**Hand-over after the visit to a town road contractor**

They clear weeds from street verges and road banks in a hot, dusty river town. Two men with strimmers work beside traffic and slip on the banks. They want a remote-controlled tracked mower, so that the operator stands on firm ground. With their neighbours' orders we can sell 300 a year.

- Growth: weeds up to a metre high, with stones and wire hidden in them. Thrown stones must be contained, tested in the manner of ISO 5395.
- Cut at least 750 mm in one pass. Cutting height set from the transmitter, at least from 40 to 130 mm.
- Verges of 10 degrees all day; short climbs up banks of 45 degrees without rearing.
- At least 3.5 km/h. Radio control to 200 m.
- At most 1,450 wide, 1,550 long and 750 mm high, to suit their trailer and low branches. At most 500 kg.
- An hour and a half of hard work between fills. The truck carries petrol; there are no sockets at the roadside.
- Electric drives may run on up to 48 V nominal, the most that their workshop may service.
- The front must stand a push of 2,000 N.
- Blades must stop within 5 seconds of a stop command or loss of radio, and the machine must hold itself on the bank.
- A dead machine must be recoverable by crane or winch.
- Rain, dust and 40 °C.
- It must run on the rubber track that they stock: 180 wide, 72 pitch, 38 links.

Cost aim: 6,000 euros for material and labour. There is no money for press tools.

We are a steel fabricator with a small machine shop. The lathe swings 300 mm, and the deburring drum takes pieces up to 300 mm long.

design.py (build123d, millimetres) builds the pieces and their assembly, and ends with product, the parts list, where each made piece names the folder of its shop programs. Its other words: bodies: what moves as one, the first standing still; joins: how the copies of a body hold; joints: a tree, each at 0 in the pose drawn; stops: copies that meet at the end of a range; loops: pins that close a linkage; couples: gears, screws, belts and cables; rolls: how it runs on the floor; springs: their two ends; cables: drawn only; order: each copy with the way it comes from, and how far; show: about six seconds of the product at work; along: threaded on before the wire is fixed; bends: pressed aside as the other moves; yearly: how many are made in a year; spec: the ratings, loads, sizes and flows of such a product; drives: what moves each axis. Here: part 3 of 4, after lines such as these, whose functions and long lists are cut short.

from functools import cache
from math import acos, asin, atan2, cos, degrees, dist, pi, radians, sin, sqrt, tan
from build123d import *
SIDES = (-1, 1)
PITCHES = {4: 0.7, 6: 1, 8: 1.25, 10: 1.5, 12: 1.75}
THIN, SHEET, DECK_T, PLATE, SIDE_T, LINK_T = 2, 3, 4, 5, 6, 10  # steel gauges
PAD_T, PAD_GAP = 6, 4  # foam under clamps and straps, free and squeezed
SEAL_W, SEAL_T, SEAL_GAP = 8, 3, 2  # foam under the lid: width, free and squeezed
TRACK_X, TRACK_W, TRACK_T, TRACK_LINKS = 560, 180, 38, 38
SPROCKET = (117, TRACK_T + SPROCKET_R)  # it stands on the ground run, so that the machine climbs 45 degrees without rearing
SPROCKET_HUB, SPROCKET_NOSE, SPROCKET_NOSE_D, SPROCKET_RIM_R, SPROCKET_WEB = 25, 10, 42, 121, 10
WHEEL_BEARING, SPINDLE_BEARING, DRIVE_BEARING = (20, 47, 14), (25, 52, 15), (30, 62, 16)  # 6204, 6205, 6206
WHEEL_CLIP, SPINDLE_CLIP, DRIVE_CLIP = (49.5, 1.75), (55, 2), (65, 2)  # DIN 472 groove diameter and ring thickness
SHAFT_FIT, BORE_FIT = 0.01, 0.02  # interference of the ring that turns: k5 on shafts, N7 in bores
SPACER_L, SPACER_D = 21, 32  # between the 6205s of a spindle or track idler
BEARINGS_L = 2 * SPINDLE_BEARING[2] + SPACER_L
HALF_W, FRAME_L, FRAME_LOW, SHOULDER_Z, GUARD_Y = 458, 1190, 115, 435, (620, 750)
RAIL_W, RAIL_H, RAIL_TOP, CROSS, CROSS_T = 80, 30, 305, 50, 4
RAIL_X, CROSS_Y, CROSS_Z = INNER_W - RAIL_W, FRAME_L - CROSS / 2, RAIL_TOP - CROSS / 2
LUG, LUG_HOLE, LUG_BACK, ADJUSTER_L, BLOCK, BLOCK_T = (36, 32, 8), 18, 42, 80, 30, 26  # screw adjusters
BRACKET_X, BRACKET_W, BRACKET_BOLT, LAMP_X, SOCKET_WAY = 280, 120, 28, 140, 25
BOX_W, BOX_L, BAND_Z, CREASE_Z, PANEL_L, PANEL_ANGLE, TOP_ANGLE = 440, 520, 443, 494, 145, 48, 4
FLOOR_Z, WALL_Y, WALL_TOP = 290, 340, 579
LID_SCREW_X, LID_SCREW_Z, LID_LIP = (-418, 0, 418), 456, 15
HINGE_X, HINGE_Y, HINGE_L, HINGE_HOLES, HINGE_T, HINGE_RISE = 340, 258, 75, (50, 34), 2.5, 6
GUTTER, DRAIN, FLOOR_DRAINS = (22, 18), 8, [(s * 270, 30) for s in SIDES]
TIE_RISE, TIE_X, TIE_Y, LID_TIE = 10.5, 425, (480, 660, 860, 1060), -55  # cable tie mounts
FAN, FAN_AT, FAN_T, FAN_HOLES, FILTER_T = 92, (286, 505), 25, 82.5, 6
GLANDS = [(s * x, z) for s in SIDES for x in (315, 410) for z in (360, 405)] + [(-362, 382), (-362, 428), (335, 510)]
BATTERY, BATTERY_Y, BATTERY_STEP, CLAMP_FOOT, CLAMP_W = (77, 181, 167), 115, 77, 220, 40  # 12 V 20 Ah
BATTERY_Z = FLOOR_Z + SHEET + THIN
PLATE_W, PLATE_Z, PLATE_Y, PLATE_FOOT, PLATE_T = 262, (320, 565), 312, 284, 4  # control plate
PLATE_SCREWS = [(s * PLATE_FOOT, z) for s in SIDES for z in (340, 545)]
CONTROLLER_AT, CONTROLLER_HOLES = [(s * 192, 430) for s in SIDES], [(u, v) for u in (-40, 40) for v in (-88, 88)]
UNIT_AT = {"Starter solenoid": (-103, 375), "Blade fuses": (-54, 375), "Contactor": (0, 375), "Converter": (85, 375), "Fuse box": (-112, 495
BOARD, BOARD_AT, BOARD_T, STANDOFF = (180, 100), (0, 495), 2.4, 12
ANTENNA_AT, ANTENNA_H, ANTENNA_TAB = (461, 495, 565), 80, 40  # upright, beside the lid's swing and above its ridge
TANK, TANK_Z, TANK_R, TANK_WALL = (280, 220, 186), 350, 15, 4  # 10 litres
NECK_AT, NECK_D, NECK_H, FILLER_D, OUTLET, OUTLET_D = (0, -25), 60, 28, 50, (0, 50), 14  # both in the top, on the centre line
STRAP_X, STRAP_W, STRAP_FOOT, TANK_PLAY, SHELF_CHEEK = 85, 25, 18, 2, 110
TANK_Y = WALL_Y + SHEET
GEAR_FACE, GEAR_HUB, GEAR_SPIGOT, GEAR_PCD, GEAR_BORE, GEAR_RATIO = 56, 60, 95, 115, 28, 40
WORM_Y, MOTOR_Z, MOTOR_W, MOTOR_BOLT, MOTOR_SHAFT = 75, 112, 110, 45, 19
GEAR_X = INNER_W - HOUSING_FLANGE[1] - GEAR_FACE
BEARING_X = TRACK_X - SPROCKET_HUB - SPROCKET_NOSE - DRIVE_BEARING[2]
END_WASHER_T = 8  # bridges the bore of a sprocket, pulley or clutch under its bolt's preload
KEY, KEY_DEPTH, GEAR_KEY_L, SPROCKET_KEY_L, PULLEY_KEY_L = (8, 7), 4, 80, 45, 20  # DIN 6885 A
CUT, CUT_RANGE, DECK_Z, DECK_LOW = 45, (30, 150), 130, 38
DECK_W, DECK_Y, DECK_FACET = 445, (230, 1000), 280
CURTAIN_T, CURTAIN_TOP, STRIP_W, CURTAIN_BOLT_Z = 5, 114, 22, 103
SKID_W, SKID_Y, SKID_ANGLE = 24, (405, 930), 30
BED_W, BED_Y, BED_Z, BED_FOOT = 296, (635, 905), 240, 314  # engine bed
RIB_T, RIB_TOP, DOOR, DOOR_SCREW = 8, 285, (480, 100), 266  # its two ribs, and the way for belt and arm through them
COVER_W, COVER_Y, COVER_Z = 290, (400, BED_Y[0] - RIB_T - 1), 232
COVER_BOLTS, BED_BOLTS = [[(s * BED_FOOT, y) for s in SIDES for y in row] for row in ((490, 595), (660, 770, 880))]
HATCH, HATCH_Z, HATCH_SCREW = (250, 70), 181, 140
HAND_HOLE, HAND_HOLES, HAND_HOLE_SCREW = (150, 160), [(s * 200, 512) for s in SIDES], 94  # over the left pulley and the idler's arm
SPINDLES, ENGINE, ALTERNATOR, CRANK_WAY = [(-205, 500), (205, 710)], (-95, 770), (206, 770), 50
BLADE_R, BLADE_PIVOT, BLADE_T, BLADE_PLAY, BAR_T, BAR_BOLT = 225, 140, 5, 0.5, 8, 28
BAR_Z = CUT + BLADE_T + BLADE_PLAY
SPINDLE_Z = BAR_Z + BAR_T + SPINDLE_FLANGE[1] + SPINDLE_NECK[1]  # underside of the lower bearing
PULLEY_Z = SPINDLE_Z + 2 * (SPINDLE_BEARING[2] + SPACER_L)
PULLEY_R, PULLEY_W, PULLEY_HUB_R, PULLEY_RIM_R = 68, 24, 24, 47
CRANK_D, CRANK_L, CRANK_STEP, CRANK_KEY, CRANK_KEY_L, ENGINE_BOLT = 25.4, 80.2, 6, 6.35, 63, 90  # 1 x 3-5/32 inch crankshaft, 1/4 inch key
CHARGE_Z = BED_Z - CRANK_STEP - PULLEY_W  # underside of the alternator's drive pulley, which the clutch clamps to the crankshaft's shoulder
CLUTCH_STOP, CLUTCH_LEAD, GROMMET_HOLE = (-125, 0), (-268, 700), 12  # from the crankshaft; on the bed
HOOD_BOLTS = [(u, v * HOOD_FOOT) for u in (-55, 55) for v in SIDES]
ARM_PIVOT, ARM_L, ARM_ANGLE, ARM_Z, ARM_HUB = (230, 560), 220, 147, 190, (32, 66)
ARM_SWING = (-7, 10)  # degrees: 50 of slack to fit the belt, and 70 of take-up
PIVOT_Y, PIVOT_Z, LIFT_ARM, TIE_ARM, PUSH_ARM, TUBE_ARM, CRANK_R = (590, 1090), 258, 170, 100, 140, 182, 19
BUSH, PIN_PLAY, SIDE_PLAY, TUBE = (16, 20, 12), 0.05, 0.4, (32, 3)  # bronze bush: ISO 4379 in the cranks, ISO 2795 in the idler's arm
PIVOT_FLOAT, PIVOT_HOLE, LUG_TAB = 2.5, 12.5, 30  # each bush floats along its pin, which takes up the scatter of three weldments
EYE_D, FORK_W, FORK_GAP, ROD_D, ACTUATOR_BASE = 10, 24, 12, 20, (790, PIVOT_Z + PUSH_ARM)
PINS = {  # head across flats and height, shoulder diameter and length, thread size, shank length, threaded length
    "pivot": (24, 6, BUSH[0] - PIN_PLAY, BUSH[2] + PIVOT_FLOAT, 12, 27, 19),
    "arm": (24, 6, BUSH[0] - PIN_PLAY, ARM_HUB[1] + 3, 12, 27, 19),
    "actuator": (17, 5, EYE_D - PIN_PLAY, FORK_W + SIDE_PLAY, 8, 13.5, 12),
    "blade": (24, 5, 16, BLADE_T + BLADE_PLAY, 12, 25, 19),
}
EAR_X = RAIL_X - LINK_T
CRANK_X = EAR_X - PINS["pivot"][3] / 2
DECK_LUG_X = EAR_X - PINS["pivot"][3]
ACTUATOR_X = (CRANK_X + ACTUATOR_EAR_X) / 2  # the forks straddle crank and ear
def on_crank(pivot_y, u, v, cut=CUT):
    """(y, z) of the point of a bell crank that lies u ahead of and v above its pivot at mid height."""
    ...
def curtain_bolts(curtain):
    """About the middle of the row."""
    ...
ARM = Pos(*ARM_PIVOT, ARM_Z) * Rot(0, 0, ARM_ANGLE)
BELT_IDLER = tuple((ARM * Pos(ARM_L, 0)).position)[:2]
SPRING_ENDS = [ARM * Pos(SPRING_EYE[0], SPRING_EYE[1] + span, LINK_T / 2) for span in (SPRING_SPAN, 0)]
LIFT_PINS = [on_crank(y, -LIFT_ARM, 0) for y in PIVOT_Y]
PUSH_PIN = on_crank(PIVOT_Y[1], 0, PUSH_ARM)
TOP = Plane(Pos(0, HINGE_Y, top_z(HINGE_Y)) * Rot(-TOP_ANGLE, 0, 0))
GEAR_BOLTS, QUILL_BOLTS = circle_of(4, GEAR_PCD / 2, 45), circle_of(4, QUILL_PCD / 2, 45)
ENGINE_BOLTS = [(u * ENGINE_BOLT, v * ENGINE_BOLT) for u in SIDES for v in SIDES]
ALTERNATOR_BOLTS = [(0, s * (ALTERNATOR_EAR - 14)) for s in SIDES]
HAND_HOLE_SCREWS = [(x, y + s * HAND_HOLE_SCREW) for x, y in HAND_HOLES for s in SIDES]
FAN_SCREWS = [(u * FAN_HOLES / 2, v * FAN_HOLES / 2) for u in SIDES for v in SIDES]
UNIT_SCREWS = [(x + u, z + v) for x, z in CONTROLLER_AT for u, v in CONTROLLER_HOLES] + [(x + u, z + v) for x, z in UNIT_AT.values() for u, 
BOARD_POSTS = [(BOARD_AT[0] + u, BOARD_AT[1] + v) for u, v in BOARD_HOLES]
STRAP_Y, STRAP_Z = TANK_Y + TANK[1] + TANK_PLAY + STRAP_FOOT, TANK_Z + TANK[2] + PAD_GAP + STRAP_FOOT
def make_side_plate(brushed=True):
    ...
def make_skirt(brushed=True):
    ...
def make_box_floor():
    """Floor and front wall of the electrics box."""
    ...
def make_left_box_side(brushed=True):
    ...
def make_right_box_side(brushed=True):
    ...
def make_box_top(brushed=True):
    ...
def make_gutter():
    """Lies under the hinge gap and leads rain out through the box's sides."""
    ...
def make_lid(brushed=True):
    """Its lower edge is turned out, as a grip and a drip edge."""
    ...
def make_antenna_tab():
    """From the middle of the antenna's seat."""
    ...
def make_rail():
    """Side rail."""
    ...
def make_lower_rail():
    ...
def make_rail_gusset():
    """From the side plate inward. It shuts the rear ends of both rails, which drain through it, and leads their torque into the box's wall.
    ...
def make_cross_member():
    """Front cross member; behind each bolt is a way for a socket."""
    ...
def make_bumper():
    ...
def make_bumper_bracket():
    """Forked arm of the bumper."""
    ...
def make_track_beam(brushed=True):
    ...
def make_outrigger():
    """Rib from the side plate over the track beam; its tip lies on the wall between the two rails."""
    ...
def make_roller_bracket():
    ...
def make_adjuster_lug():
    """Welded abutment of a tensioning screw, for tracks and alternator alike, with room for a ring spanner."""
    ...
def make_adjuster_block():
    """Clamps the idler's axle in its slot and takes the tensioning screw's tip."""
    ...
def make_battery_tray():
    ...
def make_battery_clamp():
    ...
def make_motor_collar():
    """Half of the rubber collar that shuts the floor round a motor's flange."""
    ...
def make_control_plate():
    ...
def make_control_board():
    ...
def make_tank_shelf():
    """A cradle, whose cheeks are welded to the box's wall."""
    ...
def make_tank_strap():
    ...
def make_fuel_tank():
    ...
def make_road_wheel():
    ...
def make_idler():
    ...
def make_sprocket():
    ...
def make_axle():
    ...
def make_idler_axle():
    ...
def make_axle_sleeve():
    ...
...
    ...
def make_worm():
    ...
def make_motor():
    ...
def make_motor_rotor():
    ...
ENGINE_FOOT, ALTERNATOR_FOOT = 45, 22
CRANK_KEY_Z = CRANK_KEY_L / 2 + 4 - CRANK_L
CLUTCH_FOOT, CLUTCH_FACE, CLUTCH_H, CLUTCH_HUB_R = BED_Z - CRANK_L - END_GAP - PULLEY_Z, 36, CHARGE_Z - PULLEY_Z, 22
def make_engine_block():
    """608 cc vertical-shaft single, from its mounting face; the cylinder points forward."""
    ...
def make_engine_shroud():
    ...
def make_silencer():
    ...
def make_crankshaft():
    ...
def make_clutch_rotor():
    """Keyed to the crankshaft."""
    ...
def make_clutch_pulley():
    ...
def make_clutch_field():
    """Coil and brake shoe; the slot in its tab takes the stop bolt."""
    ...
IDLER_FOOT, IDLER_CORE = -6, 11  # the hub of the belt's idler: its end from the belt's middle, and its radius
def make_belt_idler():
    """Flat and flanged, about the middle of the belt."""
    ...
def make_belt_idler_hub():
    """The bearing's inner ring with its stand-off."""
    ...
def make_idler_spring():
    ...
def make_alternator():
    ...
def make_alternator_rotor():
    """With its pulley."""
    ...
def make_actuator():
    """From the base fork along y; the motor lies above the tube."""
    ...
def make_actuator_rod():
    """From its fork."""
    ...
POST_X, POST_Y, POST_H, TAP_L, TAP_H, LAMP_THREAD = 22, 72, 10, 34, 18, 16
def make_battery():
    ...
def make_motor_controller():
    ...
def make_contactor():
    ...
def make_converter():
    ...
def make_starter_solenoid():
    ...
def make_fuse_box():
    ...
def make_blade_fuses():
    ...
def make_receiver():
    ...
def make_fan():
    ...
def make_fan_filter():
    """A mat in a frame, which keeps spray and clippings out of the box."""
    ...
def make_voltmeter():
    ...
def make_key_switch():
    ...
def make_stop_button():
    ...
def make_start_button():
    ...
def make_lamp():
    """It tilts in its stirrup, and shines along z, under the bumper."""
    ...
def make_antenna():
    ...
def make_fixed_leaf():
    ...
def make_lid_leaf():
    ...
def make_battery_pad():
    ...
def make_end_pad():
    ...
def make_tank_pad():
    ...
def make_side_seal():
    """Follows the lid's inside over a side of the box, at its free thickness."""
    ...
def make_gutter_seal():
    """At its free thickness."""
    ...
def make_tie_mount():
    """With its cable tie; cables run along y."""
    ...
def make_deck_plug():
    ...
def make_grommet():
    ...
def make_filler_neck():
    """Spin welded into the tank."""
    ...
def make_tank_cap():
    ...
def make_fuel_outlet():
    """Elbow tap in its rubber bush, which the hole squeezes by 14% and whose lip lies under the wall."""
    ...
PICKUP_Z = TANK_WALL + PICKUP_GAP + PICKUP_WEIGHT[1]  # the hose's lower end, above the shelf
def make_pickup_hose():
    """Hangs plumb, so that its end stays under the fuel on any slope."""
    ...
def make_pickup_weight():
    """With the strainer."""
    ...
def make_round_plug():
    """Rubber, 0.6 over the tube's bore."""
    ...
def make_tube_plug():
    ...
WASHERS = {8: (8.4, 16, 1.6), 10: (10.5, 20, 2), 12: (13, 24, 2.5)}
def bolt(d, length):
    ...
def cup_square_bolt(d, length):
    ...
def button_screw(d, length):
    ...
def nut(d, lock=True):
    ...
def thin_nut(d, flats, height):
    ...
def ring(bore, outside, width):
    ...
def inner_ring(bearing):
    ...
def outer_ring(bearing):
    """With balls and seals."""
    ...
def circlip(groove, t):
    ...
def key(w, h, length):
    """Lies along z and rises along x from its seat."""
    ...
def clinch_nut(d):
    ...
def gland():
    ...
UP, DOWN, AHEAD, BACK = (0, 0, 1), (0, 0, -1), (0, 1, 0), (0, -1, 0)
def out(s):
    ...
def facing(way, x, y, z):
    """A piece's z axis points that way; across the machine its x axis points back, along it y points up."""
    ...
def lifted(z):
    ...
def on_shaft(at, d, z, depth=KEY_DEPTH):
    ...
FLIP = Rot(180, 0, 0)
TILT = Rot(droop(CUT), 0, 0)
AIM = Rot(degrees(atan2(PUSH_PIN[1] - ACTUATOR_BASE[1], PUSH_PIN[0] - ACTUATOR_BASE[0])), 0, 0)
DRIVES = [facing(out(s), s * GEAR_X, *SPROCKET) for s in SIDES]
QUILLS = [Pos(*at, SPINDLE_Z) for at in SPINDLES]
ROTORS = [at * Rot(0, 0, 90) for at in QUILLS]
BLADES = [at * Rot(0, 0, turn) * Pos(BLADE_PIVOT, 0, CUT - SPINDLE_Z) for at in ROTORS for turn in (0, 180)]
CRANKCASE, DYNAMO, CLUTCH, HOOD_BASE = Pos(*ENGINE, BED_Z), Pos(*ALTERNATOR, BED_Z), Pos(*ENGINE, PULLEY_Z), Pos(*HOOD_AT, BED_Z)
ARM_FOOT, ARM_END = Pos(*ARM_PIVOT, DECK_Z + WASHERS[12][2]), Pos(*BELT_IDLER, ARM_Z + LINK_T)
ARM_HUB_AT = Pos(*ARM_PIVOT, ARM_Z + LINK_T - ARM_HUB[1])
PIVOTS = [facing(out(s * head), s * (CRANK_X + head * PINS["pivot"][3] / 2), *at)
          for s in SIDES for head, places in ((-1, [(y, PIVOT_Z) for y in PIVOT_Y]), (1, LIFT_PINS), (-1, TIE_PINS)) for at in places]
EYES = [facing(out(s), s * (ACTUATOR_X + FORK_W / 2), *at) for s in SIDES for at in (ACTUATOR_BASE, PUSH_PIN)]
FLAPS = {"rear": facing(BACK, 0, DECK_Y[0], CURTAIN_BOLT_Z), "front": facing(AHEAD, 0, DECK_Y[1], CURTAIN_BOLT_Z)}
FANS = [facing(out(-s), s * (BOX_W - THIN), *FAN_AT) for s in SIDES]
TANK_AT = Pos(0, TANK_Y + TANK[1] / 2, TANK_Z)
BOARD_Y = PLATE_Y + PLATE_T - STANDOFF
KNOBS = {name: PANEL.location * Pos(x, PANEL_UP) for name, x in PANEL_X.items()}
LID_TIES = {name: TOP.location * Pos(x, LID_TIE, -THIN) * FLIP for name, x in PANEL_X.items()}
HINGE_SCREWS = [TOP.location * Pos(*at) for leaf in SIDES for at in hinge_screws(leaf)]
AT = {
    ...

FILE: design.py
    "Motor collar": [Pos(s * GEAR_X, SPROCKET[0] + WORM_Y, FLOOR_Z + SHEET) * Rot(0, 0, turn) for s in SIDES for turn in (0, 180)],
    "Axle housing": [at * lifted(GEAR_FACE) for at in DRIVES],
    "Gearbox bolt": [at * Pos(u, v, HALF_W - GEAR_X) for at in DRIVES for u, v in GEAR_BOLTS],
    "Drive shaft": DRIVES,
    "Gearbox key": [on_shaft(at, *DRIVE_KEYS[0][::2]) for at in DRIVES],
    "Sprocket key": [on_shaft(at, *DRIVE_KEYS[1][::2]) for at in DRIVES],
    "Drive bearing inner": (drive_bearings := [at * lifted(BEARING_X - GEAR_X) for at in DRIVES]),
    "Drive bearing outer": drive_bearings,
    "Drive circlip": [at * lifted(GEAR_FACE + DRIVE_GROOVE) for at in DRIVES],
    "Sprocket": (sprockets := [at * lifted(TRACK_X - GEAR_X) for at in DRIVES]),
    # Each drive shaft's inner and outer end, the spindles, the clutch
    "End washer": (ends := [end for at, hub in zip(DRIVES, sprockets) for end in (at * FLIP * lifted(GEAR_HUB), hub * lifted(SPROCKET_HUB))]
                   + [Pos(*at, PULLEY_Z + PULLEY_W) for at in SPINDLES] + [CLUTCH * lifted(CLUTCH_FOOT) * FLIP]),
    "End bolt": [at * lifted(END_WASHER_T) for at in ends[:-1]],
    "Crankshaft bolt": [ends[-1] * lifted(END_WASHER_T)],

    "Deck lug": [Pos(s * (DECK_LUG_X - LINK_T / 2), *at) for s in SIDES for at in LIFT_PINS],
    "Deck skid": [Pos(s * (DECK_W - SKID_W / 2), 0, 0) for s in SIDES],
    "Rear curtain": [FLAPS["rear"]],
    "Front curtain": [FLAPS["front"]],
    "Rear strip": [FLAPS["rear"] * lifted(CURTAIN_T)],
    "Front strip": [FLAPS["front"] * lifted(CURTAIN_T)],
    "Curtain bolt": [at * Pos(x, v, CURTAIN_T + SHEET) for which, at in FLAPS.items() for x, v in curtain_bolts(which)],
    "Curtain nut": [at * Pos(x, v, -DECK_T) * FLIP for which, at in FLAPS.items() for x, v in curtain_bolts(which)],
    "Deck plug": [Pos(*ENGINE, DECK_Z - DECK_T)],
    "Bed rib": [Pos(0, y + s * RIB_T / 2, 0) for s, y in zip(SIDES, BED_Y)],
    "Bed bolt": [Pos(*at, DECK_Z + PLATE) for at in BED_BOLTS],
    "Bed nut": [facing(DOWN, *at, DECK_Z - DECK_T) for at in BED_BOLTS],
    "Cover bolt": [Pos(*at, DECK_Z + THIN) for at in COVER_BOLTS],
    "Cover nut": [facing(DOWN, *at, DECK_Z - DECK_T) for at in COVER_BOLTS],
    "Inspection plate": [facing(BACK, 0, COVER_Y[0], HATCH_Z)],
    "Inspection bolt": [facing(BACK, s * HATCH_SCREW, COVER_Y[0] - THIN, HATCH_Z) for s in SIDES],
    "Pulley lid": [Pos(*at, COVER_Z) for at in HAND_HOLES],
    "Pulley lid bolt": [Pos(*at, COVER_Z + THIN) for at in HAND_HOLE_SCREWS],
    "Cover clinch nut": [facing(AHEAD, s * HATCH_SCREW, COVER_Y[0] + THIN, HATCH_Z) for s in SIDES] + [facing(DOWN, *at, COVER_Z - THIN) for at in HAND_HOLE_SCREWS],
    "Belt door": [facing(AHEAD, 0, BED_Y[1] + RIB_T, HATCH_Z)],
    "Door bolt": [facing(AHEAD, s * DOOR_SCREW, BED_Y[1] + RIB_T + SHEET, HATCH_Z) for s in SIDES],
    "Alternator hood": [HOOD_BASE],
    "Hood bolt": [HOOD_BASE * Pos(*at, THIN) for at in HOOD_BOLTS],
    "Hood nut": [HOOD_BASE * Pos(*at, -PLATE) * FLIP for at in HOOD_BOLTS],
    "Spindle housing": QUILLS,
    "Housing bolt": [Pos(x + u, y + v, DECK_Z) for x, y in SPINDLES for u, v in QUILL_BOLTS],
    "Spindle bearing inner": (spindle_bearings := [at * lifted(z) for at in QUILLS for z in (0, SPINDLE_BEARING[2] + SPACER_L)]),
    "Spindle bearing outer": spindle_bearings,
    "Inner spacer": (spacers := [at * lifted(SPINDLE_BEARING[2]) for at in spindle_bearings + idler_bearings]),  # the spindles', then the track idlers'
    "Outer spacer": spacers[::2],
    "Spindle circlip": [at * lifted(BEARINGS_L) for at in QUILLS],
    "Spindle shaft": ROTORS,
    "Pulley key": [on_shaft(at, *SPINDLE_KEY[::2]) for at in ROTORS],
    "Spindle pulley": [at * lifted(PULLEY_Z - SPINDLE_Z) for at in ROTORS],
    "Blade bar": [at * lifted(BAR_Z - SPINDLE_Z) for at in ROTORS],
    "Bar bolt": [at * Pos(u, v, BAR_Z - SPINDLE_Z) * FLIP for at in ROTORS for u, v in BAR_BOLTS],
    "Swing blade": BLADES,
    "Blade bolt": [at * FLIP for at in BLADES],
    "Blade nut": [at * lifted(BAR_Z + BAR_T - CUT) for at in BLADES],
    "Idler arm": [ARM],
    "Arm hub": [ARM_HUB_AT],
    "Arm bush": [ARM_HUB_AT * lifted(z) for z in (-1, ARM_HUB[1] + 1 - BUSH[2])],  # their ends stand proud, and take the thrust
    "Arm pin": [ARM_FOOT * lifted(PINS["arm"][3])],
    "Arm washer": [Pos(*ARM_PIVOT, DECK_Z), under_deck := facing(DOWN, *ARM_PIVOT, DECK_Z - DECK_T)],
    "Arm pin nut": [under_deck * lifted(WASHERS[12][2])],
    "Belt idler": [Pos(*BELT_IDLER, BELT_Z)],
    "Belt idler hub": [Pos(*BELT_IDLER, BELT_Z + IDLER_FOOT)],
    "Arm bolt": [ARM_END],
    "Arm nut": [facing(DOWN, *BELT_IDLER, BELT_Z + IDLER_FOOT)],
    "Spring ear": [SPRING_ENDS[0] * Rot(0, 0, 180)],
    "Idler spring": [SPRING_ENDS[0] * Rot(0, 0, 180)],
    "Blade belt": [lifted(BELT_Z)],
    "Alternator belt": [lifted(CHARGE_Z + PULLEY_W / 2)],
    **{name: [CRANKCASE] for name in ("Engine block", "Engine shroud", "Silencer", "Crankshaft")},
    "Crankshaft key": [on_shaft(CRANKCASE, CRANK_D, CRANK_KEY_Z, 3.6)],
    "Engine pulley": [Pos(*ENGINE, CHARGE_Z)],
    **{name: [CLUTCH] for name in ("Clutch rotor", "Clutch pulley", "Clutch field")},
    "Stop bolt": [CRANKCASE * Pos(*CLUTCH_STOP)],
    "Stop nut": [CRANKCASE * Pos(*CLUTCH_STOP, -PLATE) * FLIP],
    "Grommet": [Pos(*CLUTCH_LEAD, BED_Z)],
    "Engine bolt": [CRANKCASE * Pos(*at, ENGINE_FOOT) for at in ENGINE_BOLTS],
    "Engine nut": [CRANKCASE * Pos(*at, -PLATE) * FLIP for at in ENGINE_BOLTS],
    "Alternator": [DYNAMO],
    "Alternator rotor": [DYNAMO],
    "Alternator bolt": [DYNAMO * Pos(*at, -PLATE) * FLIP for at in ALTERNATOR_BOLTS],
    "Alternator washer": (alternator_washers := [DYNAMO * Pos(*at, ALTERNATOR_FOOT) for at in ALTERNATOR_BOLTS]),
    "Alternator nut": [at * lifted(WASHERS[8][2]) for at in alternator_washers],

    "Rear crank": [Pos(s * CRANK_X, PIVOT_Y[0], PIVOT_Z) * TILT for s in SIDES],
    "Front crank": [Pos(s * CRANK_X, PIVOT_Y[1], PIVOT_Z) * TILT for s in SIDES],
    "Cross tube": [Pos(0, *on_crank(PIVOT_Y[1], 0, TUBE_ARM))],
    "Round plug": [facing(out(s), s * TUBE_L / 2, *on_crank(PIVOT_Y[1], 0, TUBE_ARM)) for s in SIDES],
    "Tie rod": [Pos(s * (EAR_X + LINK_T / 2), *on_crank(sum(PIVOT_Y) / 2, 0, TIE_ARM)) for s in SIDES],
    "Pivot pin": PIVOTS,
    "Bush": [at * lifted(-BUSH[2] - PIVOT_FLOAT / 2) for at in PIVOTS],
    "Pivot nut": [at * FLIP * lifted(PINS["pivot"][3] + LINK_T) for at in PIVOTS],
    "Actuator": [Pos(s * ACTUATOR_X, *ACTUATOR_BASE) * AIM for s in SIDES],
    "Actuator rod": [Pos(s * ACTUATOR_X, *PUSH_PIN) * AIM for s in SIDES],
    "Actuator pin": EYES,
    "Actuator washer": (pin_ends := [at * FLIP * lifted(PINS["actuator"][3]) for at in EYES]),
    "Actuator nut": [at * lifted(WASHERS[8][2]) for at in pin_ends],

    "Battery": [Pos(k * BATTERY_STEP, BATTERY_Y, BATTERY_Z) for k in range(-2, 3)],
    "Battery pad": [Pos(0, BATTERY_Y, BATTERY_Z + BATTERY[2] + PAD_GAP - PAD_T)],
    "End pad": [facing(out(s), s * (2.5 * BATTERY_STEP + PAD_GAP - PAD_T), BATTERY_Y, BATTERY_Z + BATTERY[2] / 2) for s in SIDES],
    "Battery clamp": [Pos(0, BATTERY_Y, FLOOR_Z + SHEET)],
    "Clamp bolt": [Pos(s * CLAMP_FOOT, BATTERY_Y, FLOOR_Z + 2 * SHEET) for s in SIDES],
    "Clamp nut": [facing(DOWN, s * CLAMP_FOOT, BATTERY_Y, FLOOR_Z) for s in SIDES],
    "Plate bolt": [facing(AHEAD, x, TANK_Y, z) for x, z in PLATE_SCREWS],
    "Plate nut": [facing(BACK, x, WALL_Y - PLATE_T, z) for x, z in PLATE_SCREWS],
    "Motor controller": [facing(BACK, x, PLATE_Y, z) for x, z in CONTROLLER_AT],
    **{name: [facing(BACK, x, PLATE_Y, z)] for name, (x, z) in UNIT_AT.items()},
    "Antenna tab": [Pos(*ANTENNA_AT)],
    "Antenna": [Pos(*ANTENNA_AT)],
    "Antenna nut": [Pos(*ANTENNA_AT) * FLIP * lifted(SHEET)],
    "Unit screw": [facing(BACK, x, PLATE_Y - SHEET, z) for x, z in UNIT_SCREWS],
    "Standoff": [facing(BACK, x, PLATE_Y + PLATE_T, z) for x, z in BOARD_POSTS],
    "Control board": [facing(BACK, BOARD_AT[0], BOARD_Y, BOARD_AT[1])],
    "Board screw": [facing(BACK, x, BOARD_Y - BOARD_T, z) for x, z in BOARD_POSTS],
    "Fan filter": FANS,
    "Fan": [at * lifted(FILTER_T) for at in FANS],
    "Fan screw": [at * Pos(u, v, -THIN) * FLIP for at in FANS for u, v in FAN_SCREWS],
    "Fan nut": [at * Pos(u, v, FILTER_T + FAN_T) for at in FANS for u, v in FAN_SCREWS],
    "Gland": [facing(AHEAD, x, TANK_Y, z) for x, z in GLANDS],
    "Gland nut": [facing(BACK, x, WALL_Y, z) for x, z in GLANDS],
    "Fuel tank": [TANK_AT],
    "Filler neck": [TANK_AT * Pos(*NECK_AT, TANK[2])],
    "Tank cap": [TANK_AT * Pos(*NECK_AT, TANK[2] + NECK_H)],
    "Fuel outlet": [TANK_AT * Pos(*OUTLET, TANK[2])],
    **{name: [TANK_AT * Pos(*OUTLET, PICKUP_Z)] for name in ("Pickup hose", "Pickup weight")},
    "Tank pad": [TANK_AT * Pos(s * STRAP_X, 0, TANK[2] + PAD_GAP - PAD_T) for s in SIDES],
    "Tank strap": [Pos(s * STRAP_X, 0, 0) for s in SIDES],
    "Strap bolt": [Pos(s * STRAP_X, STRAP_Y, TANK_Z + THIN) for s in SIDES] + [facing(AHEAD, s * STRAP_X, TANK_Y + THIN, STRAP_Z) for s in SIDES],
    "Strap nut": [facing(DOWN, s * STRAP_X, STRAP_Y, TANK_Z - SHEET) for s in SIDES] + [facing(BACK, s * STRAP_X, WALL_Y, STRAP_Z) for s in SIDES],
    "Tie mount": [Pos(s * TIE_X, y, RAIL_TOP) for s in SIDES for y in TIE_Y] + [Pos(s * BRACKET_X, CROSS_Y, RAIL_TOP) * Rot(0, 0, 90) for s in SIDES],
    "Lid tie mount": list(LID_TIES.values()),
    "Side seal": [Pos(s * (BOX_W - SEAL_W / 2), 0, 0) for s in SIDES],
    "Gutter seal": [TOP.location * Pos(0, 2.5 - GUTTER[0] / 2, -THIN)],
    **{name: [TOP.location * Pos(s * HINGE_X, 0) for s in SIDES] for name in ("Fixed leaf", "Lid leaf")},
    "Hinge screw": [at * lifted(HINGE_T) for at in HINGE_SCREWS],
    "Hinge nut": [at * FLIP * lifted(THIN) for at in HINGE_SCREWS],
    "Lid screw": [facing(BACK, x, -THIN, LID_SCREW_Z) for x in LID_SCREW_X],
    "Lid nut": [facing(AHEAD, x, SHEET, LID_SCREW_Z) for x in LID_SCREW_X],
    **{name: [at] for name, at in zip(("Voltmeter", "Key switch", "Stop button", "Start button"), KNOBS.values())},
    "Panel nut": [at * FLIP * lifted(THIN) for at in KNOBS.values()],
    **{name: [Location()] for name in ("Skirt", "Box floor", "Left box side", "Right box side", "Box top", "Lid", "Tank shelf", "Control plate",
                                       "Deck top", "Deck wall", "Engine bed", "Belt cover")},
}

if __name__ == "__main__":
    assembly = Compound(children=[
        *[at * make_skirt() for at in AT["Skirt"]],  # Skirt
        *[at * make_box_floor() for at in AT["Box floor"]],  # Box floor
        *[at * make_left_box_side() for at in AT["Left box side"]],  # Left box side
        *[at * make_right_box_side() for at in AT["Right box side"]],  # Right box side
        *[at * make_box_top() for at in AT["Box top"]],  # Box top
        *[at * make_lid() for at in AT["Lid"]],  # Lid
        *[at * make_tank_shelf() for at in AT["Tank shelf"]],  # Tank shelf
        *[at * make_control_plate() for at in AT["Control plate"]],  # Control plate
        *[at * make_deck_top() for at in AT["Deck top"]],  # Deck top
        *[at * make_deck_wall() for at in AT["Deck wall"]],  # Deck wall
        *[at * make_engine_bed() for at in AT["Engine bed"]],  # Engine bed
        *[at * make_belt_cover() for at in AT["Belt cover"]],  # Belt cover
        *[at * make_side_plate() for at in AT["Side plate"]],  # Side plate
        *[at * make_rail() for at in AT["Rail"]],  # Rail
        *[at * make_cross_member() for at in AT["Cross member"]],  # Cross member
        *[at * make_lower_rail() for at in AT["Lower rail"]],  # Lower rail
        *[at * make_rail_gusset() for at in AT["Rail gusset"]],  # Rail gusset
        *[at * make_tow_eye() for at in AT["Tow eye"]],  # Tow eye
        *[at * make_track_beam() for at in AT["Track beam"]],  # Track beam
        *[at * make_outrigger() for at in AT["Outrigger"]],  # Outrigger
        *[at * make_roller_bracket() for at in AT["Roller bracket"]],  # Roller bracket
        *[at * make_pivot_ear() for at in AT["Pivot ear"]],  # Pivot ear
        *[at * make_ear_packer() for at in AT["Ear packer"]],  # Ear packer
        *[at * make_actuator_ear() for at in AT["Actuator ear"]],  # Actuator ear
        *[at * make_gutter() for at in AT["Gutter"]],  # Gutter
        *[at * make_battery_tray() for at in AT["Battery tray"]],  # Battery tray
        *[at * make_bumper() for at in AT["Bumper"]],  # Bumper
        *[at * make_bumper_bracket() for at in AT["Bumper bracket"]],  # Bumper bracket
        *[at * make_tube_plug() for at in AT["Tube plug"]],  # Tube plug
        *[at * bolt(10, 25) for at in AT["Bumper bolt"]],  # Bumper bolt
        *[at * nut(10) for at in AT["Bumper nut"]],  # Bumper nut
        *[at * make_lamp() for at in AT["Lamp"]],  # Lamp
        *[at * bolt(8, 16) for at in AT["Lamp bolt"]],  # Lamp bolt
        *[at * make_curtain_rail() for at in AT["Curtain rail"]],  # Curtain rail
        *[at * make_chassis_curtain() for at in AT["Chassis curtain"]],  # Chassis curtain
        *[at * make_chassis_strip() for at in AT["Chassis strip"]],  # Chassis strip
        *[at * bolt(6, 16) for at in AT["Chassis curtain bolt"]],  # Chassis curtain bolt
        *[at * clinch_nut(6) for at in AT["Chassis curtain nut"]],  # Chassis curtain nut
        *[at * make_track() for at in AT["Track"]],  # Track
        *[at * make_road_wheel() for at in AT["Road wheel"]],  # Road wheel
        *[at * make_idler() for at in AT["Idler"]],  # Idler
        *[at * make_axle() for at in AT["Axle"]],  # Axle
        *[at * make_axle_sleeve() for at in AT["Axle sleeve"]],  # Axle sleeve
        *[at * inner_ring(WHEEL_BEARING) for at in AT["Wheel bearing inner"]],  # Wheel bearing inner
        *[at * outer_ring(WHEEL_BEARING) for at in AT["Wheel bearing outer"]],  # Wheel bearing outer
        *[at * circlip(*WHEEL_CLIP) for at in AT["Wheel circlip"]],  # Wheel circlip
        *[at * make_idler_axle() for at in AT["Idler axle"]],  # Idler axle
        *[at * inner_ring(SPINDLE_BEARING) for at in AT["Idler bearing inner"]],  # Idler bearing inner
        *[at * outer_ring(SPINDLE_BEARING) for at in AT["Idler bearing outer"]],  # Idler bearing outer
        *[at * circlip(*SPINDLE_CLIP) for at in AT["Idler circlip"]],  # Idler circlip
        *[at * ring(*WASHERS[12]) for at in AT["Axle washer"]],  # Axle washer
        *[at * bolt(12, 25) for at in AT["Axle bolt"]],  # Axle bolt
        *[at * make_adjuster_block() for at in AT["Adjuster block"]],  # Adjuster block
        *[at * bolt(12, 50) for at in AT["Idler bolt"]],  # Idler bolt
        *[at * make_adjuster_lug() for at in AT["Adjuster lug"]],  # Adjuster lug
        *[at * bolt(10, ADJUSTER_L) for at in AT["Adjuster screw"]],  # Adjuster screw
        *[at * nut(10, False) for at in AT["Lock nut"]],  # Lock nut
        *[at * nut(10, False) for at in AT["Thrust nut"]],  # Thrust nut
        *[at * make_gearbox() for at in AT["Gearbox"]],  # Gearbox
        *[at * make_worm_wheel() for at in AT["Worm wheel"]],  # Worm wheel
        *[at * make_worm() for at in AT["Worm"]],  # Worm
        *[at * make_motor() for at in AT["Motor"]],  # Motor
        *[at * make_motor_rotor() for at in AT["Motor rotor"]],  # Motor rotor
        *[at * make_motor_collar() for at in AT["Motor collar"]],  # Motor collar
        *[at * make_axle_housing() for at in AT["Axle housing"]],  # Axle housing
        *[at * bolt(8, 40) for at in AT["Gearbox bolt"]],  # Gearbox bolt
        *[at * make_drive_shaft() for at in AT["Drive shaft"]],  # Drive shaft
        *[at * key(*KEY, GEAR_KEY_L) for at in AT["Gearbox key"]],  # Gearbox key
        *[at * key(*KEY, SPROCKET_KEY_L) for at in AT["Sprocket key"]],  # Sprocket key
        *[at * inner_ring(DRIVE_BEARING) for at in AT["Drive bearing inner"]],  # Drive bearing inner
        *[at * outer_ring(DRIVE_BEARING) for at in AT["Drive bearing outer"]],  # Drive bearing outer
        *[at * circlip(*DRIVE_CLIP) for at in AT["Drive circlip"]],  # Drive circlip
        *[at * make_sprocket() for at in AT["Sprocket"]],  # Sprocket
        *[at * make_end_washer() for at in AT["End washer"]],  # End washer
        *[at * bolt(10, 25) for at in AT["End bolt"]],  # End bolt
        *[at * bolt(11.1, 32) for at in AT["Crankshaft bolt"]],  # Crankshaft bolt
        *[at * make_deck_lug() for at in AT["Deck lug"]],  # Deck lug
        *[at * make_deck_skid() for at in AT["Deck skid"]],  # Deck skid
        *[at * make_rear_curtain() for at in AT["Rear curtain"]],  # Rear curtain
        *[at * make_front_curtain() for at in AT["Front curtain"]],  # Front curtain
        *[at * make_rear_strip() for at in AT["Rear strip"]],  # Rear strip
        *[at * make_front_strip() for at in AT["Front strip"]],  # Front strip
        *[at * bolt(6, 20) for at in AT["Curtain bolt"]],  # Curtain bolt
        *[at * nut(6) for at in AT["Curtain nut"]],  # Curtain nut
        *[at * make_deck_plug() for at in AT["Deck plug"]],  # Deck plug
        *[at * make_bed_rib() for at in AT["Bed rib"]],  # Bed rib
        *[at * bolt(8, 20) for at in AT["Bed bolt"]],  # Bed bolt
        *[at * nut(8) for at in AT["Bed nut"]],  # Bed nut
        *[at * bolt(8, 20) for at in AT["Cover bolt"]],  # Cover bolt
        *[at * nut(8) for at in AT["Cover nut"]],  # Cover nut
        *[at * make_inspection_plate() for at in AT["Inspection plate"]],  # Inspection plate
        *[at * bolt(6, 12) for at in AT["Inspection bolt"]],  # Inspection bolt
        *[at * make_pulley_lid() for at in AT["Pulley lid"]],  # Pulley lid
        *[at * bolt(6, 12) for at in AT["Pulley lid bolt"]],  # Pulley lid bolt
        *[at * make_belt_door() for at in AT["Belt door"]],  # Belt door
        *[at * bolt(6, 12) for at in AT["Door bolt"]],  # Door bolt
        *[at * clinch_nut(6) for at in AT["Cover clinch nut"]],  # Cover clinch nut
        *[at * make_alternator_hood() for at in AT["Alternator hood"]],  # Alternator hood
        *[at * bolt(6, 12) for at in AT["Hood bolt"]],  # Hood bolt
        *[at * clinch_nut(6) for at in AT["Hood nut"]],  # Hood nut
        *[at * make_spindle_housing() for at in AT["Spindle housing"]],  # Spindle housing
        *[at * bolt(8, 20) for at in AT["Housing bolt"]],  # Housing bolt
        *[at * inner_ring(SPINDLE_BEARING) for at in AT["Spindle bearing inner"]],  # Spindle bearing inner
        *[at * outer_ring(SPINDLE_BEARING) for at in AT["Spindle bearing outer"]],  # Spindle bearing outer
        *[at * make_inner_spacer() for at in AT["Inner spacer"]],  # Inner spacer
        *[at * make_outer_spacer() for at in AT["Outer spacer"]],  # Outer spacer
        *[at * circlip(*SPINDLE_CLIP) for at in AT["Spindle circlip"]],  # Spindle circlip
        *[at * make_spindle_shaft() for at in AT["Spindle shaft"]],  # Spindle shaft
        *[at * key(*KEY, PULLEY_KEY_L) for at in AT["Pulley key"]],  # Pulley key
        *[at * make_spindle_pulley() for at in AT["Spindle pulley"]],  # Spindle pulley
        *[at * make_blade_bar() for at in AT["Blade bar"]],  # Blade bar
        *[at * bolt(10, 20) for at in AT["Bar bolt"]],  # Bar bolt
        *[at * make_swing_blade() for at in AT["Swing blade"]],  # Swing blade
        *[at * make_blade_bolt() for at in AT["Blade bolt"]],  # Blade bolt
        *[at * nut(12) for at in AT["Blade nut"]],  # Blade nut
        *[at * make_idler_arm() for at in AT["Idler arm"]],  # Idler arm
        *[at * make_arm_hub() for at in AT["Arm hub"]],  # Arm hub
        *[at * ring(BUSH[0], BUSH[1] + 2 * BORE_FIT, BUSH[2]) for at in AT["Arm bush"]],  # Arm bush
        *[at * make_arm_pin() for at in AT["Arm pin"]],  # Arm pin
        *[at * ring(*WASHERS[12]) for at in AT["Arm washer"]],  # Arm washer
        *[at * nut(12) for at in AT["Arm pin nut"]],  # Arm pin nut
        *[at * make_belt_idler() for at in AT["Belt idler"]],  # Belt idler
        *[at * make_belt_idler_hub() for at in AT["Belt idler hub"]],  # Belt idler hub
        *[at * bolt(12, 65) for at in AT["Arm bolt"]],  # Arm bolt
        *[at * nut(12) for at in AT["Arm nut"]],  # Arm nut
        *[at * make_spring_ear() for at in AT["Spring ear"]],  # Spring ear
        *[at * make_idler_spring() for at in AT["Idler spring"]],  # Idler spring
        *[at * make_blade_belt() for at in AT["Blade belt"]],  # Blade belt
        *[at * make_alternator_belt() for at in AT["Alternator belt"]],  # Alternator belt
        *[at * make_engine_block() for at in AT["Engine block"]],  # Engine block
        *[at * make_engine_shroud() for at in AT["Engine shroud"]],  # Engine shroud
        *[at * make_silencer() for at in AT["Silencer"]],  # Silencer
        *[at * make_crankshaft() for at in AT["Crankshaft"]],  # Crankshaft
        *[at * key(CRANK_KEY, CRANK_KEY, CRANK_KEY_L) for at in AT["Crankshaft key"]],  # Crankshaft key
        *[at * make_engine_pulley() for at in AT["Engine pulley"]],  # Engine pulley
        *[at * make_clutch_rotor() for at in AT["Clutch rotor"]],  # Clutch rotor
        *[at * make_clutch_pulley() for at in AT["Clutch pulley"]],  # Clutch pulley
        *[at * make_clutch_field() for at in AT["Clutch field"]],  # Clutch field
        *[at * bolt(8, 50) for at in AT["Stop bolt"]],  # Stop bolt
        *[at * nut(8) for at in AT["Stop nut"]],  # Stop nut
        *[at * make_grommet() for at in AT["Grommet"]],  # Grommet
        *[at * bolt(10, 60) for at in AT["Engine bolt"]],  # Engine bolt
        *[at * nut(10, False) for at in AT["Engine nut"]],  # Engine nut
        *[at * make_alternator() for at in AT["Alternator"]],  # Alternator
        *[at * make_alternator_rotor() for at in AT["Alternator rotor"]],  # Alternator rotor
        *[at * cup_square_bolt(8, 40) for at in AT["Alternator bolt"]],  # Alternator bolt
        *[at * ring(*WASHERS[8]) for at in AT["Alternator washer"]],  # Alternator washer
        *[at * nut(8) for at in AT["Alternator nut"]],  # Alternator nut
        *[at * make_rear_crank() for at in AT["Rear crank"]],  # Rear crank
        *[at * make_front_crank() for at in AT["Front crank"]],  # Front crank
        *[at * make_cross_tube() for at in AT["Cross tube"]],  # Cross tube
        *[at * make_round_plug() for at in AT["Round plug"]],  # Round plug
        *[at * make_tie_rod() for at in AT["Tie rod"]],  # Tie rod
        *[at * make_pivot_pin() for at in AT["Pivot pin"]],  # Pivot pin
        *[at * ring(BUSH[0], BUSH[1] + 2 * BORE_FIT, BUSH[2]) for at in AT["Bush"]],  # Bush
        *[at * nut(12) for at in AT["Pivot nut"]],  # Pivot nut
        *[at * make_actuator() for at in AT["Actuator"]],  # Actuator
        *[at * make_actuator_rod() for at in AT["Actuator rod"]],  # Actuator rod
        *[at * make_actuator_pin() for at in AT["Actuator pin"]],  # Actuator pin
        *[at * ring(*WASHERS[8]) for at in AT["Actuator washer"]],  # Actuator washer
        *[at * nut(8) for at in AT["Actuator nut"]],  # Actuator nut
        *[at * make_battery() for at in AT["Battery"]],  # Battery
        *[at * make_battery_pad() for at in AT["Battery pad"]],  # Battery pad
        *[at * make_end_pad() for at in AT["End pad"]],  # End pad
        *[at * make_battery_clamp() for at in AT["Battery clamp"]],  # Battery clamp
        *[at * bolt(8, 20) for at in AT["Clamp bolt"]],  # Clamp bolt
        *[at * nut(8) for at in AT["Clamp nut"]],  # Clamp nut
        *[at * bolt(6, 12) for at in AT["Plate bolt"]],  # Plate bolt
        *[at * clinch_nut(6) for at in AT["Plate nut"]],  # Plate nut
        *[at * make_motor_controller() for at in AT["Motor controller"]],  # Motor controller
        *[at * make_starter_solenoid() for at in AT["Starter solenoid"]],  # Starter solenoid
        *[at * make_blade_fuses() for at in AT["Blade fuses"]],  # Blade fuses
        *[at * make_contactor() for at in AT["Contactor"]],  # Contactor
        *[at * make_converter() for at in AT["Converter"]],  # Converter
        *[at * make_fuse_box() for at in AT["Fuse box"]],  # Fuse box
        *[at * make_receiver() for at in AT["Receiver"]],  # Receiver
        *[at * make_antenna_tab() for at in AT["Antenna tab"]],  # Antenna tab
        *[at * make_antenna() for at in AT["Antenna"]],  # Antenna
        *[at * thin_nut(12, 18, 6) for at in AT["Antenna nut"]],  # Antenna nut
        *[at * button_screw(4, 8) for at in AT["Unit screw"]],  # Unit screw
        *[at * ring(3, 4.2, STANDOFF) for at in AT["Standoff"]],  # Standoff
        *[at * make_control_board() for at in AT["Control board"]],  # Control board
        *[at * button_screw(3, 8) for at in AT["Board screw"]],  # Board screw
        *[at * make_fan_filter() for at in AT["Fan filter"]],  # Fan filter
        *[at * make_fan() for at in AT["Fan"]],  # Fan
        *[at * button_screw(4, 40) for at in AT["Fan screw"]],  # Fan screw
        *[at * nut(4) for at in AT["Fan nut"]],  # Fan nut
        *[at * gland() for at in AT["Gland"]],  # Gland
        *[at * thin_nut(16, 24, 8) for at in AT["Gland nut"]],  # Gland nut
        *[at * make_fuel_tank() for at in AT["Fuel tank"]],  # Fuel tank
        *[at * make_filler_neck() for at in AT["Filler neck"]],  # Filler neck
        *[at * make_tank_cap() for at in AT["Tank cap"]],  # Tank cap
        *[at * make_fuel_outlet() for at in AT["Fuel outlet"]],  # Fuel outlet
        *[at * make_pickup_hose() for at in AT["Pickup hose"]],  # Pickup hose
        *[at * make_pickup_weight() for at in AT["Pickup weight"]],  # Pickup weight
        *[at * make_tank_pad() for at in AT["Tank pad"]],  # Tank pad
        *[at * make_tank_strap() for at in AT["Tank strap"]],  # Tank strap
        *[at * bolt(6, 10) for at in AT["Strap bolt"]],  # Strap bolt
        *[at * clinch_nut(6) for at in AT["Strap nut"]],  # Strap nut
        *[at * make_tie_mount() for at in AT["Tie mount"]],  # Tie mount
        *[at * make_tie_mount() for at in AT["Lid tie mount"]],  # Lid tie mount
        *[at * make_side_seal() for at in AT["Side seal"]],  # Side seal
        *[at * make_gutter_seal() for at in AT["Gutter seal"]],  # Gutter seal
        *[at * make_fixed_leaf() for at in AT["Fixed leaf"]],  # Fixed leaf
        *[at * make_lid_leaf() for at in AT["Lid leaf"]],  # Lid leaf
        *[at * button_screw(5, 8) for at in AT["Hinge screw"]],  # Hinge screw
        *[at * clinch_nut(5) for at in AT["Hinge nut"]],  # Hinge nut
        *[at * bolt(6, 12) for at in AT["Lid screw"]],  # Lid screw
        *[at * clinch_nut(6) for at in AT["Lid nut"]],  # Lid nut
        *[at * make_voltmeter() for at in AT["Voltmeter"]],  # Voltmeter
        *[at * make_key_switch() for at in AT["Key switch"]],  # Key switch
        *[at * make_stop_button() for at in AT["Stop button"]],  # Stop button
        *[at * make_start_button() for at in AT["Start button"]],  # Start button
        *[at * thin_nut(22, 27, 6) for at in AT["Panel nut"]],  # Panel nut
    ])


# ---------------------------------------------------------------- The product

def every(*names):
    return [f"{name}-{k + 1}" for name in names for k in range(len(AT[name]))]


def share(k, parts, *names):
    """The k-th of so many equal shares of these pieces' copies."""
    return [c for name in names for c in every(name)[k * len(AT[name]) // parts:(k + 1) * len(AT[name]) // parts]]


def some(numbers, *names):
    return [every(name)[k] for name in names for k in numbers]


def thread(male, d, pitch, start, end):
    return {"male": male, "d": d, "pitch": pitch, "from": list(start), "to": list(end)}


def made(material, finish, *names):
    return {name: {"folder": name.lower().replace(" ", "_"), "material": material, "finish": finish} for name in names}


def bought(what, finish=None, material=None, grams=None, **more):
    return {"bought": what, **{k: v for k, v in (("finish", finish), ("material", material), ("grams", grams)) if v}, **more}


PAINT, BLACK, ZINC, PLASTIC = "#33373c paint", "#1e1f21 paint", "zinc steel", "black plastic"
GEARMOTOR = "brushless motor 48 V 1200 W 3000 rpm with Hall sensors and spring-applied brake, on a size 075 worm gearbox 40:1"
ENGINE_UNIT = "four-stroke petrol motor 608 cc 16 hp, vertical shaft 1 x 3-5/32 in, 12 V electric start, automatic choke, governed at 3300 rpm"
CLUTCH_UNIT = "electric blade clutch and brake 12 V 4 A, 110 N m, spring-applied brake 10 N m, 1 in bore, B pulley 136"
IDLER_UNIT = "flanged flat idler pulley 125 on a sealed ball bearing, with 12 mm hub"
PICKUP = "push-in elbow fuel tap with NBR bush, for 8 mm hose, with pickup hose and weighted strainer"
ALTERNATOR_UNIT = "alternator 48 V 2500 W with pulley, regulated at 54.6 V"
ACTUATOR = "linear actuator 12 V 4 A, 2000 N, holds 4000 N, stroke 100, forks 10 x 12, self-locking lead screw, limit switches, IP65"
BARREL = [thread(True, 22, 1, (0, 0, 0), (0, 0, -14))]

pieces = {
    **made("structural steel S355", PAINT, "Side plate", "Outrigger", "Rail gusset"),
    **made("mild steel S235", PAINT, "Skirt", "Gutter", "Ear packer", "Box floor", "Left box side", "Right box side", "Box top", "Lid", "Rail", "Cross member",
           "Track beam", "Roller bracket", "Adjuster lug", "Pivot ear", "Actuator ear", "Battery tray", "Tank shelf", "Lower rail", "Tow eye", "Antenna tab", "Curtain rail"),
    **made("structural steel S355", "#3d2020 paint", "Bumper"),
    **made("mild steel S235", "#3d2020 paint", "Bumper bracket"),
    **made("mild steel S235", BLACK, "Deck top", "Deck wall", "Deck lug", "Belt cover", "Inspection plate", "Belt door", "Alternator hood",
           "Rear crank", "Front crank", "Cross tube", "Tank strap", "Battery clamp", "Rear strip", "Front strip",
           "Deck skid", "Engine bed", "Bed rib", "Pulley lid", "Idler arm", "Arm hub", "Spring ear", "Chassis strip"),
    **made("mild steel S235", ZINC, "Tie rod", "Control plate", "Adjuster block", "End washer"),
    **made("structural steel S355", BLACK, "Blade bar"),
    **made("wear steel 450 HB", "blackened steel", "Swing blade"),
    **made("rubber NR", "black rubber", "Rear curtain", "Front curtain", "Chassis curtain", "Motor collar"),
    **made("ductile iron", BLACK, "Sprocket", "Idler", "Road wheel"),
    **made("cast iron", BLACK, "Axle housing", "Spindle housing", "Spindle pulley", "Engine pulley"),
    **made("steel C45", ZINC, "Drive shaft", "Spindle shaft", "Axle", "Idler axle", "Pivot pin", "Actuator pin", "Arm pin"),
    **made("alloy steel 42CrMo4", ZINC, "Blade bolt"),
    **made("free-cutting steel 11SMnPb30", ZINC, "Axle sleeve", "Inner spacer", "Outer spacer"),
    **made("HDPE", PLASTIC, "Fuel tank"),
    **made("FR4", "green", "Control board"),
    "Track": bought("rubber track 180 x 72 x 38, steel cords and links", "#3c3d3a rubber", "rubber", 30800),
    "Blade belt": bought("aramid-corded mower V-belt B65, 17 x 11, 1720 long outside", "black rubber", "rubber CR", 330),
    "Alternator belt": bought("cogged V-belt AX35, 13 x 8, 920 long", "black rubber", "rubber CR", 110),
    "Gearbox": bought(GEARMOTOR, BLACK, "aluminium", 5200, threads=[thread(False, 8, 1.25, (s * GEAR_FACE, u, v), (s * (GEAR_FACE - 18), u, v)) for s in SIDES for u, v in GEAR_BOLTS]),
    "Worm wheel": bought(GEARMOTOR, "bronze", "bronze", 2600),
    "Worm": bought(GEARMOTOR, "steel", "steel", 1200),
    "Motor": bought(GEARMOTOR, BLACK, "aluminium", 5600),
    "Motor rotor": bought(GEARMOTOR, "steel", "steel", 2400),
    "Engine block": bought(ENGINE_UNIT, "aluminium", "aluminium", 22000),
    "Engine shroud": bought(ENGINE_UNIT, PLASTIC, "PA6-GF30", 2500),
    "Silencer": bought(ENGINE_UNIT, "dark grey paint", "steel", 2500),
    "Crankshaft": bought(ENGINE_UNIT, "blackened steel", "steel", 11000, threads=[thread(False, 11.1, 1.27, (0, 0, -CRANK_L), (0, 0, 30 - CRANK_L))]),
    "Clutch rotor": bought(CLUTCH_UNIT, "steel", "steel", 1100),
    "Clutch pulley": bought(CLUTCH_UNIT, ZINC, "steel", 1400),
    "Clutch field": bought(CLUTCH_UNIT, ZINC, "steel", 1500),
    "Belt idler": bought(IDLER_UNIT, ZINC, "steel", 480),
    "Belt idler hub": bought(IDLER_UNIT, "steel", "steel", 80),
    "Idler spring": bought("extension spring with hooks, wire 4, outside 32, 24 coils, free length 152, 5 N/mm, initial tension 90 N", ZINC, "spring steel", 230),
    "Alternator": bought(ALTERNATOR_UNIT, "aluminium", "aluminium", 4200),
    "Alternator rotor": bought(ALTERNATOR_UNIT, "steel", "steel", 2800),
    "Actuator": bought(ACTUATOR, "aluminium", "aluminium", 1000),
    "Actuator rod": bought(ACTUATOR, "stainless steel", "stainless steel", 250),
    "Battery": bought("sealed lead-acid battery 12 V 20 Ah", PLASTIC, "ABS", 6000),
    "Motor controller": bought("brushless motor controller 48 V 80 A with brake output and pulse input", "aluminium", "aluminium", 1100),
    "Contactor": bought("DC contactor 48 V 200 A, 12 V coil, with bypass diode", PLASTIC, "PBT-GF30", 450),
    "Converter": bought("DC-DC charger 48 V to 13.8 V 15 A", "aluminium", "aluminium", 300),
    "Starter solenoid": bought("starter solenoid 12 V 150 A", "brass", "steel", 220),
    "Fuse box": bought("fuse holder with slow 125 A 58 V fuse", PLASTIC, "PBT-GF30", 90),
    "Blade fuses": bought("fuse holder, two separate ways, with 25 A and 10 A 58 V blade fuses", PLASTIC, "PBT-GF30", 50),
    "Receiver": bought("radio receiver 2.4 GHz 5 V, six channels on one 5 V serial line, fail-safe, 300 m, as a set with its hand transmitter", PLASTIC, "ABS", 30),
    "Antenna": bought("whip antenna 2.4 GHz with stud base and coaxial lead", PLASTIC, "ABS", 30, threads=[thread(True, 12, 1.75, (0, 0, 0), (0, 0, -16))]),
    "Fan": bought("fan 92 x 25, 12 V 3 W", PLASTIC, "PBT-GF30", 90),
    "Fan filter": bought("filter mat in a frame, for a 92 mm fan, IP54", PLASTIC, "ABS", 20),
    "Lamp": bought("LED work lamp 12 V 18 W on a stirrup, IP67", BLACK, "aluminium", 380, threads=[thread(False, 8, 1.25, (0, 0, 0), (0, 0, LAMP_THREAD))]),
    "Voltmeter": bought("panel voltmeter 8 to 100 V, 22 mm", PLASTIC, "PC", 25, threads=BARREL),
    "Key switch": bought("rotary main switch 12 V 25 A, 22 mm", "white plastic", "PC", 60, threads=BARREL),
    "Stop button": bought("latching emergency stop button, normally closed, 10 A, 22 mm", "#9c2a1e plastic", "PC", 45, threads=BARREL),
    "Start button": bought("push button, normally open, 10 A, 22 mm", "#5f9468 plastic", "PC", 35, threads=BARREL),
    "Panel nut": bought("ring nut M22x1", PLASTIC, "PA6", 4, threads=[thread(False, 22, 1, (0, 0, 0), (0, 0, 6))]),
    **{name: bought("torque hinge 75 x 52, 6 N m", "stainless steel", "stainless steel", 55) for name in ("Fixed leaf", "Lid leaf")},
    "Battery pad": bought("self-adhesive foam tape 40 x 6", "black rubber", "foam", 12),
    "End pad": bought("self-adhesive foam tape 40 x 6", "black rubber", "foam", 4),
    "Tank pad": bought("self-adhesive foam tape 25 x 6", "black rubber", "foam", 2),
    **{name: bought("self-adhesive closed-cell EPDM foam tape 8 x 3", "black rubber", "foam", grams) for name, grams in (("Side seal", 1), ("Gutter seal", 3))},
    **{name: bought("self-adhesive tie mount 19 x 19 with cable tie", PLASTIC, "PA6", 2) for name in ("Tie mount", "Lid tie mount")},
    "Deck plug": bought("blanking grommet for a 50 mm hole", "black rubber", "rubber NBR", 16),
    "Grommet": bought("cable grommet 6 for a 12 mm hole in 5 mm plate", "black rubber", "rubber NBR", 1),
    "Alternator bolt": bought("cup square bolt ISO 8678 M8x40", ZINC, "steel", 22, threads=[thread(True, 8, 1.25, (0, 0, -18), (0, 0, -40))]),
    "Filler neck": bought("spin-weld filler neck, 60 mm thread", PLASTIC, "HDPE", 35, threads=[thread(True, NECK_D, 4, (0, 0, NECK_H - 6), (0, 0, NECK_H - 20))]),
    "Tank cap": bought("fuel cap with two-way breather that opens at 3 kPa, and roll-over valve, 60 mm thread", PLASTIC, "HDPE", 35, threads=[thread(False, NECK_D, 4, (0, 0, -20), (0, 0, -6))]),
    "Fuel outlet": bought(PICKUP, "black rubber", "rubber NBR", 25),
    "Pickup hose": bought(PICKUP, "black rubber", "rubber NBR", 6),
    "Pickup weight": bought(PICKUP, "brass", "brass", 27),
    "Tube plug": bought("ribbed plug for 35 x 35 tube", PLASTIC, "LDPE", 8),
    "Round plug": bought("rubber plug for 32 x 3 tube", "black rubber", "rubber EPDM", 9),
    "Crankshaft bolt": bought("hexagon bolt 7/16-20 UNF x 1-1/4", ZINC, "steel", 35, threads=[thread(True, 11.1, 1.27, (0, 0, 0), (0, 0, -32))]),
    "Bush": bought("solid bronze bush with graphite plugs, CuZn25Al5, ISO 4379 16 x 20 x 12", "bronze", "bronze", 10),
    "Arm bush": bought("sintered bronze bush ISO 2795 16 x 20 x 12", "bronze", "sintered bronze", 10),
    "Gearbox key": bought("parallel key DIN 6885 A 8 x 7 x 80", "steel", "steel", 34),
    "Sprocket key": bought("parallel key DIN 6885 A 8 x 7 x 45", "steel", "steel", 19),
    "Pulley key": bought("parallel key DIN 6885 A 8 x 7 x 20", "steel", "steel", 8),
    "Crankshaft key": bought("square key 1/4 inch x 63", "steel", "steel", 19),
    "Wheel circlip": bought("circlip DIN 472 47 x 1.75", "blackened steel", "spring steel", 6, flexible=True),
    "Drive circlip": bought("circlip DIN 472 62 x 2", "blackened steel", "spring steel", 11, flexible=True),
    **{name: bought("circlip DIN 472 52 x 2", "blackened steel", "spring steel", 8, flexible=True) for name in ("Spindle circlip", "Idler circlip")},
    **{f"{name} bearing {part}": bought(f"sealed ball bearing {size}-2RS C3", "steel", "steel", grams * share_) for part, share_ in (("inner", 0.3), ("outer", 0.7))
       for name, size, grams in (("Wheel", 6204, 110), ("Idler", 6205, 130), ("Spindle", 6205, 130), ("Drive", 6206, 200))},
    "Fan screw": bought("ISO7380 M4x40", ZINC),
    **{name: bought(what) for what, names in {
        "CLINCH M5": ["Hinge nut"],
        "CLINCH M6": ["Cover clinch nut", "Hood nut", "Plate nut", "Strap nut", "Lid nut", "Chassis curtain nut"],
        "GLAND M16": ["Gland"],
        "ISO7040 M10": ["Bumper nut"],
        "ISO7040 M12": ["Blade nut", "Pivot nut", "Arm pin nut", "Arm nut"],
        "ISO10511 M4": ["Fan nut"],
        "ISO7040 M6": ["Curtain nut"],
        "ISO7040 M8": ["Alternator nut", "Cover nut", "Actuator nut", "Clamp nut", "Bed nut", "Stop nut"],
        "ISO4017 M10x20": ["Bar bolt"],
        "ISO4017 M10x25": ["Bumper bolt", "End bolt"],
        "ISO4017 M10x60": ["Engine bolt"],
        "ISO4017 M10x80": ["Adjuster screw"],
        "ISO4017 M12x25": ["Axle bolt"],
        "ISO4017 M12x50": ["Idler bolt"],
        "ISO4017 M12x65": ["Arm bolt"],
        "ISO4017 M6x10": ["Strap bolt"],
        "ISO4017 M6x12": ["Door bolt", "Inspection bolt", "Pulley lid bolt", "Hood bolt", "Plate bolt", "Lid screw"],
        "ISO4017 M6x16": ["Chassis curtain bolt"],
        "ISO4017 M6x20": ["Curtain bolt"],
        "ISO4017 M8x16": ["Lamp bolt"],
        "ISO4017 M8x20": ["Cover bolt", "Bed bolt", "Housing bolt", "Clamp bolt"],
        "ISO4017 M8x40": ["Gearbox bolt"],
        "ISO4017 M8x50": ["Stop bolt"],
        "ISO4032 M10": ["Lock nut", "Thrust nut", "Engine nut"],
        "ISO4035 M12": ["Antenna nut"],
        "ISO4035 M16x1.5": ["Gland nut"],
        "ISO7089 M12": ["Axle washer", "Arm washer"],
        "ISO7089 M8": ["Actuator washer", "Alternator washer"],
        "ISO7380 M3x8": ["Board screw"],
        "ISO7380 M4x8": ["Unit screw"],
        "ISO7380 M5x8": ["Hinge screw"],
        "STANDOFF M3x12": ["Standoff"],
    }.items() for name in names},
}

for name, kind in (("Pivot pin", "pivot"), ("Actuator pin", "actuator"), ("Arm pin", "arm"), ("Blade bolt", "blade")):
    *_, seat, d, shank, threaded = PINS[kind]
    pieces[name]["threads"] = [thread(True, d, PITCHES[d], (0, 0, -seat - shank), (0, 0, threaded - seat - shank))]

ACROSS, CLOCKWISE = [-1, 0, 0], [0, 0, -1]  # positive drives forward, and turns the blades
TRACK_RATED, TRACK_PEAK = 110, 280  # 3.8 N m x 40 x 0.72, and 2.6 times that; 75 rpm is 4.2 km/h
FORK_PIN = ("Actuator pin", "Actuator washer", "Actuator nut")
bodies, joints, loops, couples, drives, joins = {"chassis": ["Box floor-1"]}, [], [], [], [], []


def hinge(name, on, at, axis, copies):
    bodies[name] = copies
    joints.append({"name": name, "type": "hinge", "on": on, "moves": name, "at": list(at.position), "axis": axis})


def join(how, these, those):
    """Copy by copy; the shorter list's copies each take an equal share of the longer's."""
    joins.extend([a, those[k * len(those) // len(these)], how] for k, a in enumerate(these))


def crank_bushes(k, end):
    """Of side k's rear (0) or front (1) bell crank."""
    return share(k, 2, "Bush")[end::2]


def pivots(k, kind):
    """Pins and nuts of side k on the frame (0), the deck (1) or the tie rod (2)."""
    return share(3 * k + kind, 6, "Pivot pin", "Pivot nut")


hinge("lift", "chassis", PIVOTS[1], ACROSS, every("Front crank", "Cross tube", "Round plug") + crank_bushes(0, 1) + crank_bushes(1, 1))
hinge("deck", "lift", PIVOTS[3], ACROSS, every(
    "Deck top", "Deck wall", "Deck lug", "Deck skid", "Rear curtain", "Front curtain", "Rear strip", "Front strip", "Curtain bolt", "Curtain nut", "Deck plug",
    "Engine bed", "Bed rib", "Bed bolt", "Bed nut", "Belt door", "Door bolt", "Belt cover", "Cover bolt", "Cover nut", "Cover clinch nut", "Pulley lid", "Pulley lid bolt",
    "Inspection plate", "Inspection bolt", "Alternator hood", "Hood bolt", "Hood nut", "Spindle housing", "Housing bolt", "Spindle bearing outer", "Spindle circlip",
    "Arm pin", "Arm washer", "Arm pin nut", "Spring ear", "Idler spring", "Blade belt", "Alternator belt", "Engine block", "Engine shroud", "Silencer", "Engine bolt",
    "Engine nut", "Clutch field", "Stop bolt", "Stop nut", "Grommet", "Alternator", "Alternator washer", "Alternator bolt", "Alternator nut")
    + some((0, 1), "Outer spacer") + some([4], "Adjuster lug", "Adjuster screw", "Lock nut", "Thrust nut") + pivots(0, 1) + pivots(1, 1))
hinge("engine", "deck", CRANKCASE, CLOCKWISE, every("Crankshaft", "Crankshaft key", "Engine pulley", "Clutch rotor", "Clutch pulley", "Crankshaft bolt") + ["End washer-7"])
hinge("alternator", "deck", DYNAMO, CLOCKWISE, every("Alternator rotor"))
hinge("idler arm", "deck", ARM, list(UP), every("Idler arm", "Arm hub", "Arm bush", "Belt idler hub", "Arm bolt", "Arm nut"))
joints[-1].update(range=list(ARM_SWING), holds_by="load")  # the belt holds it against its spring
hinge("belt idler", "idler arm", AT["Belt idler"][0], CLOCKWISE, every("Belt idler"))
couples += [{"follows": "alternator", "drive": "engine", "between": ["Alternator rotor-1", "Engine pulley-1"], "belt": "Alternator belt-1"},
            {"follows": "belt idler", "drive": "engine", "between": ["Belt idler-1", "Clutch pulley-1"], "belt": "Blade belt-1", "crossed": True}]
drives.append({"joint": "engine", "by": ["Engine block-1", "Crankshaft-1"], "rated": 34, "peak": 38, "speed": 19800})
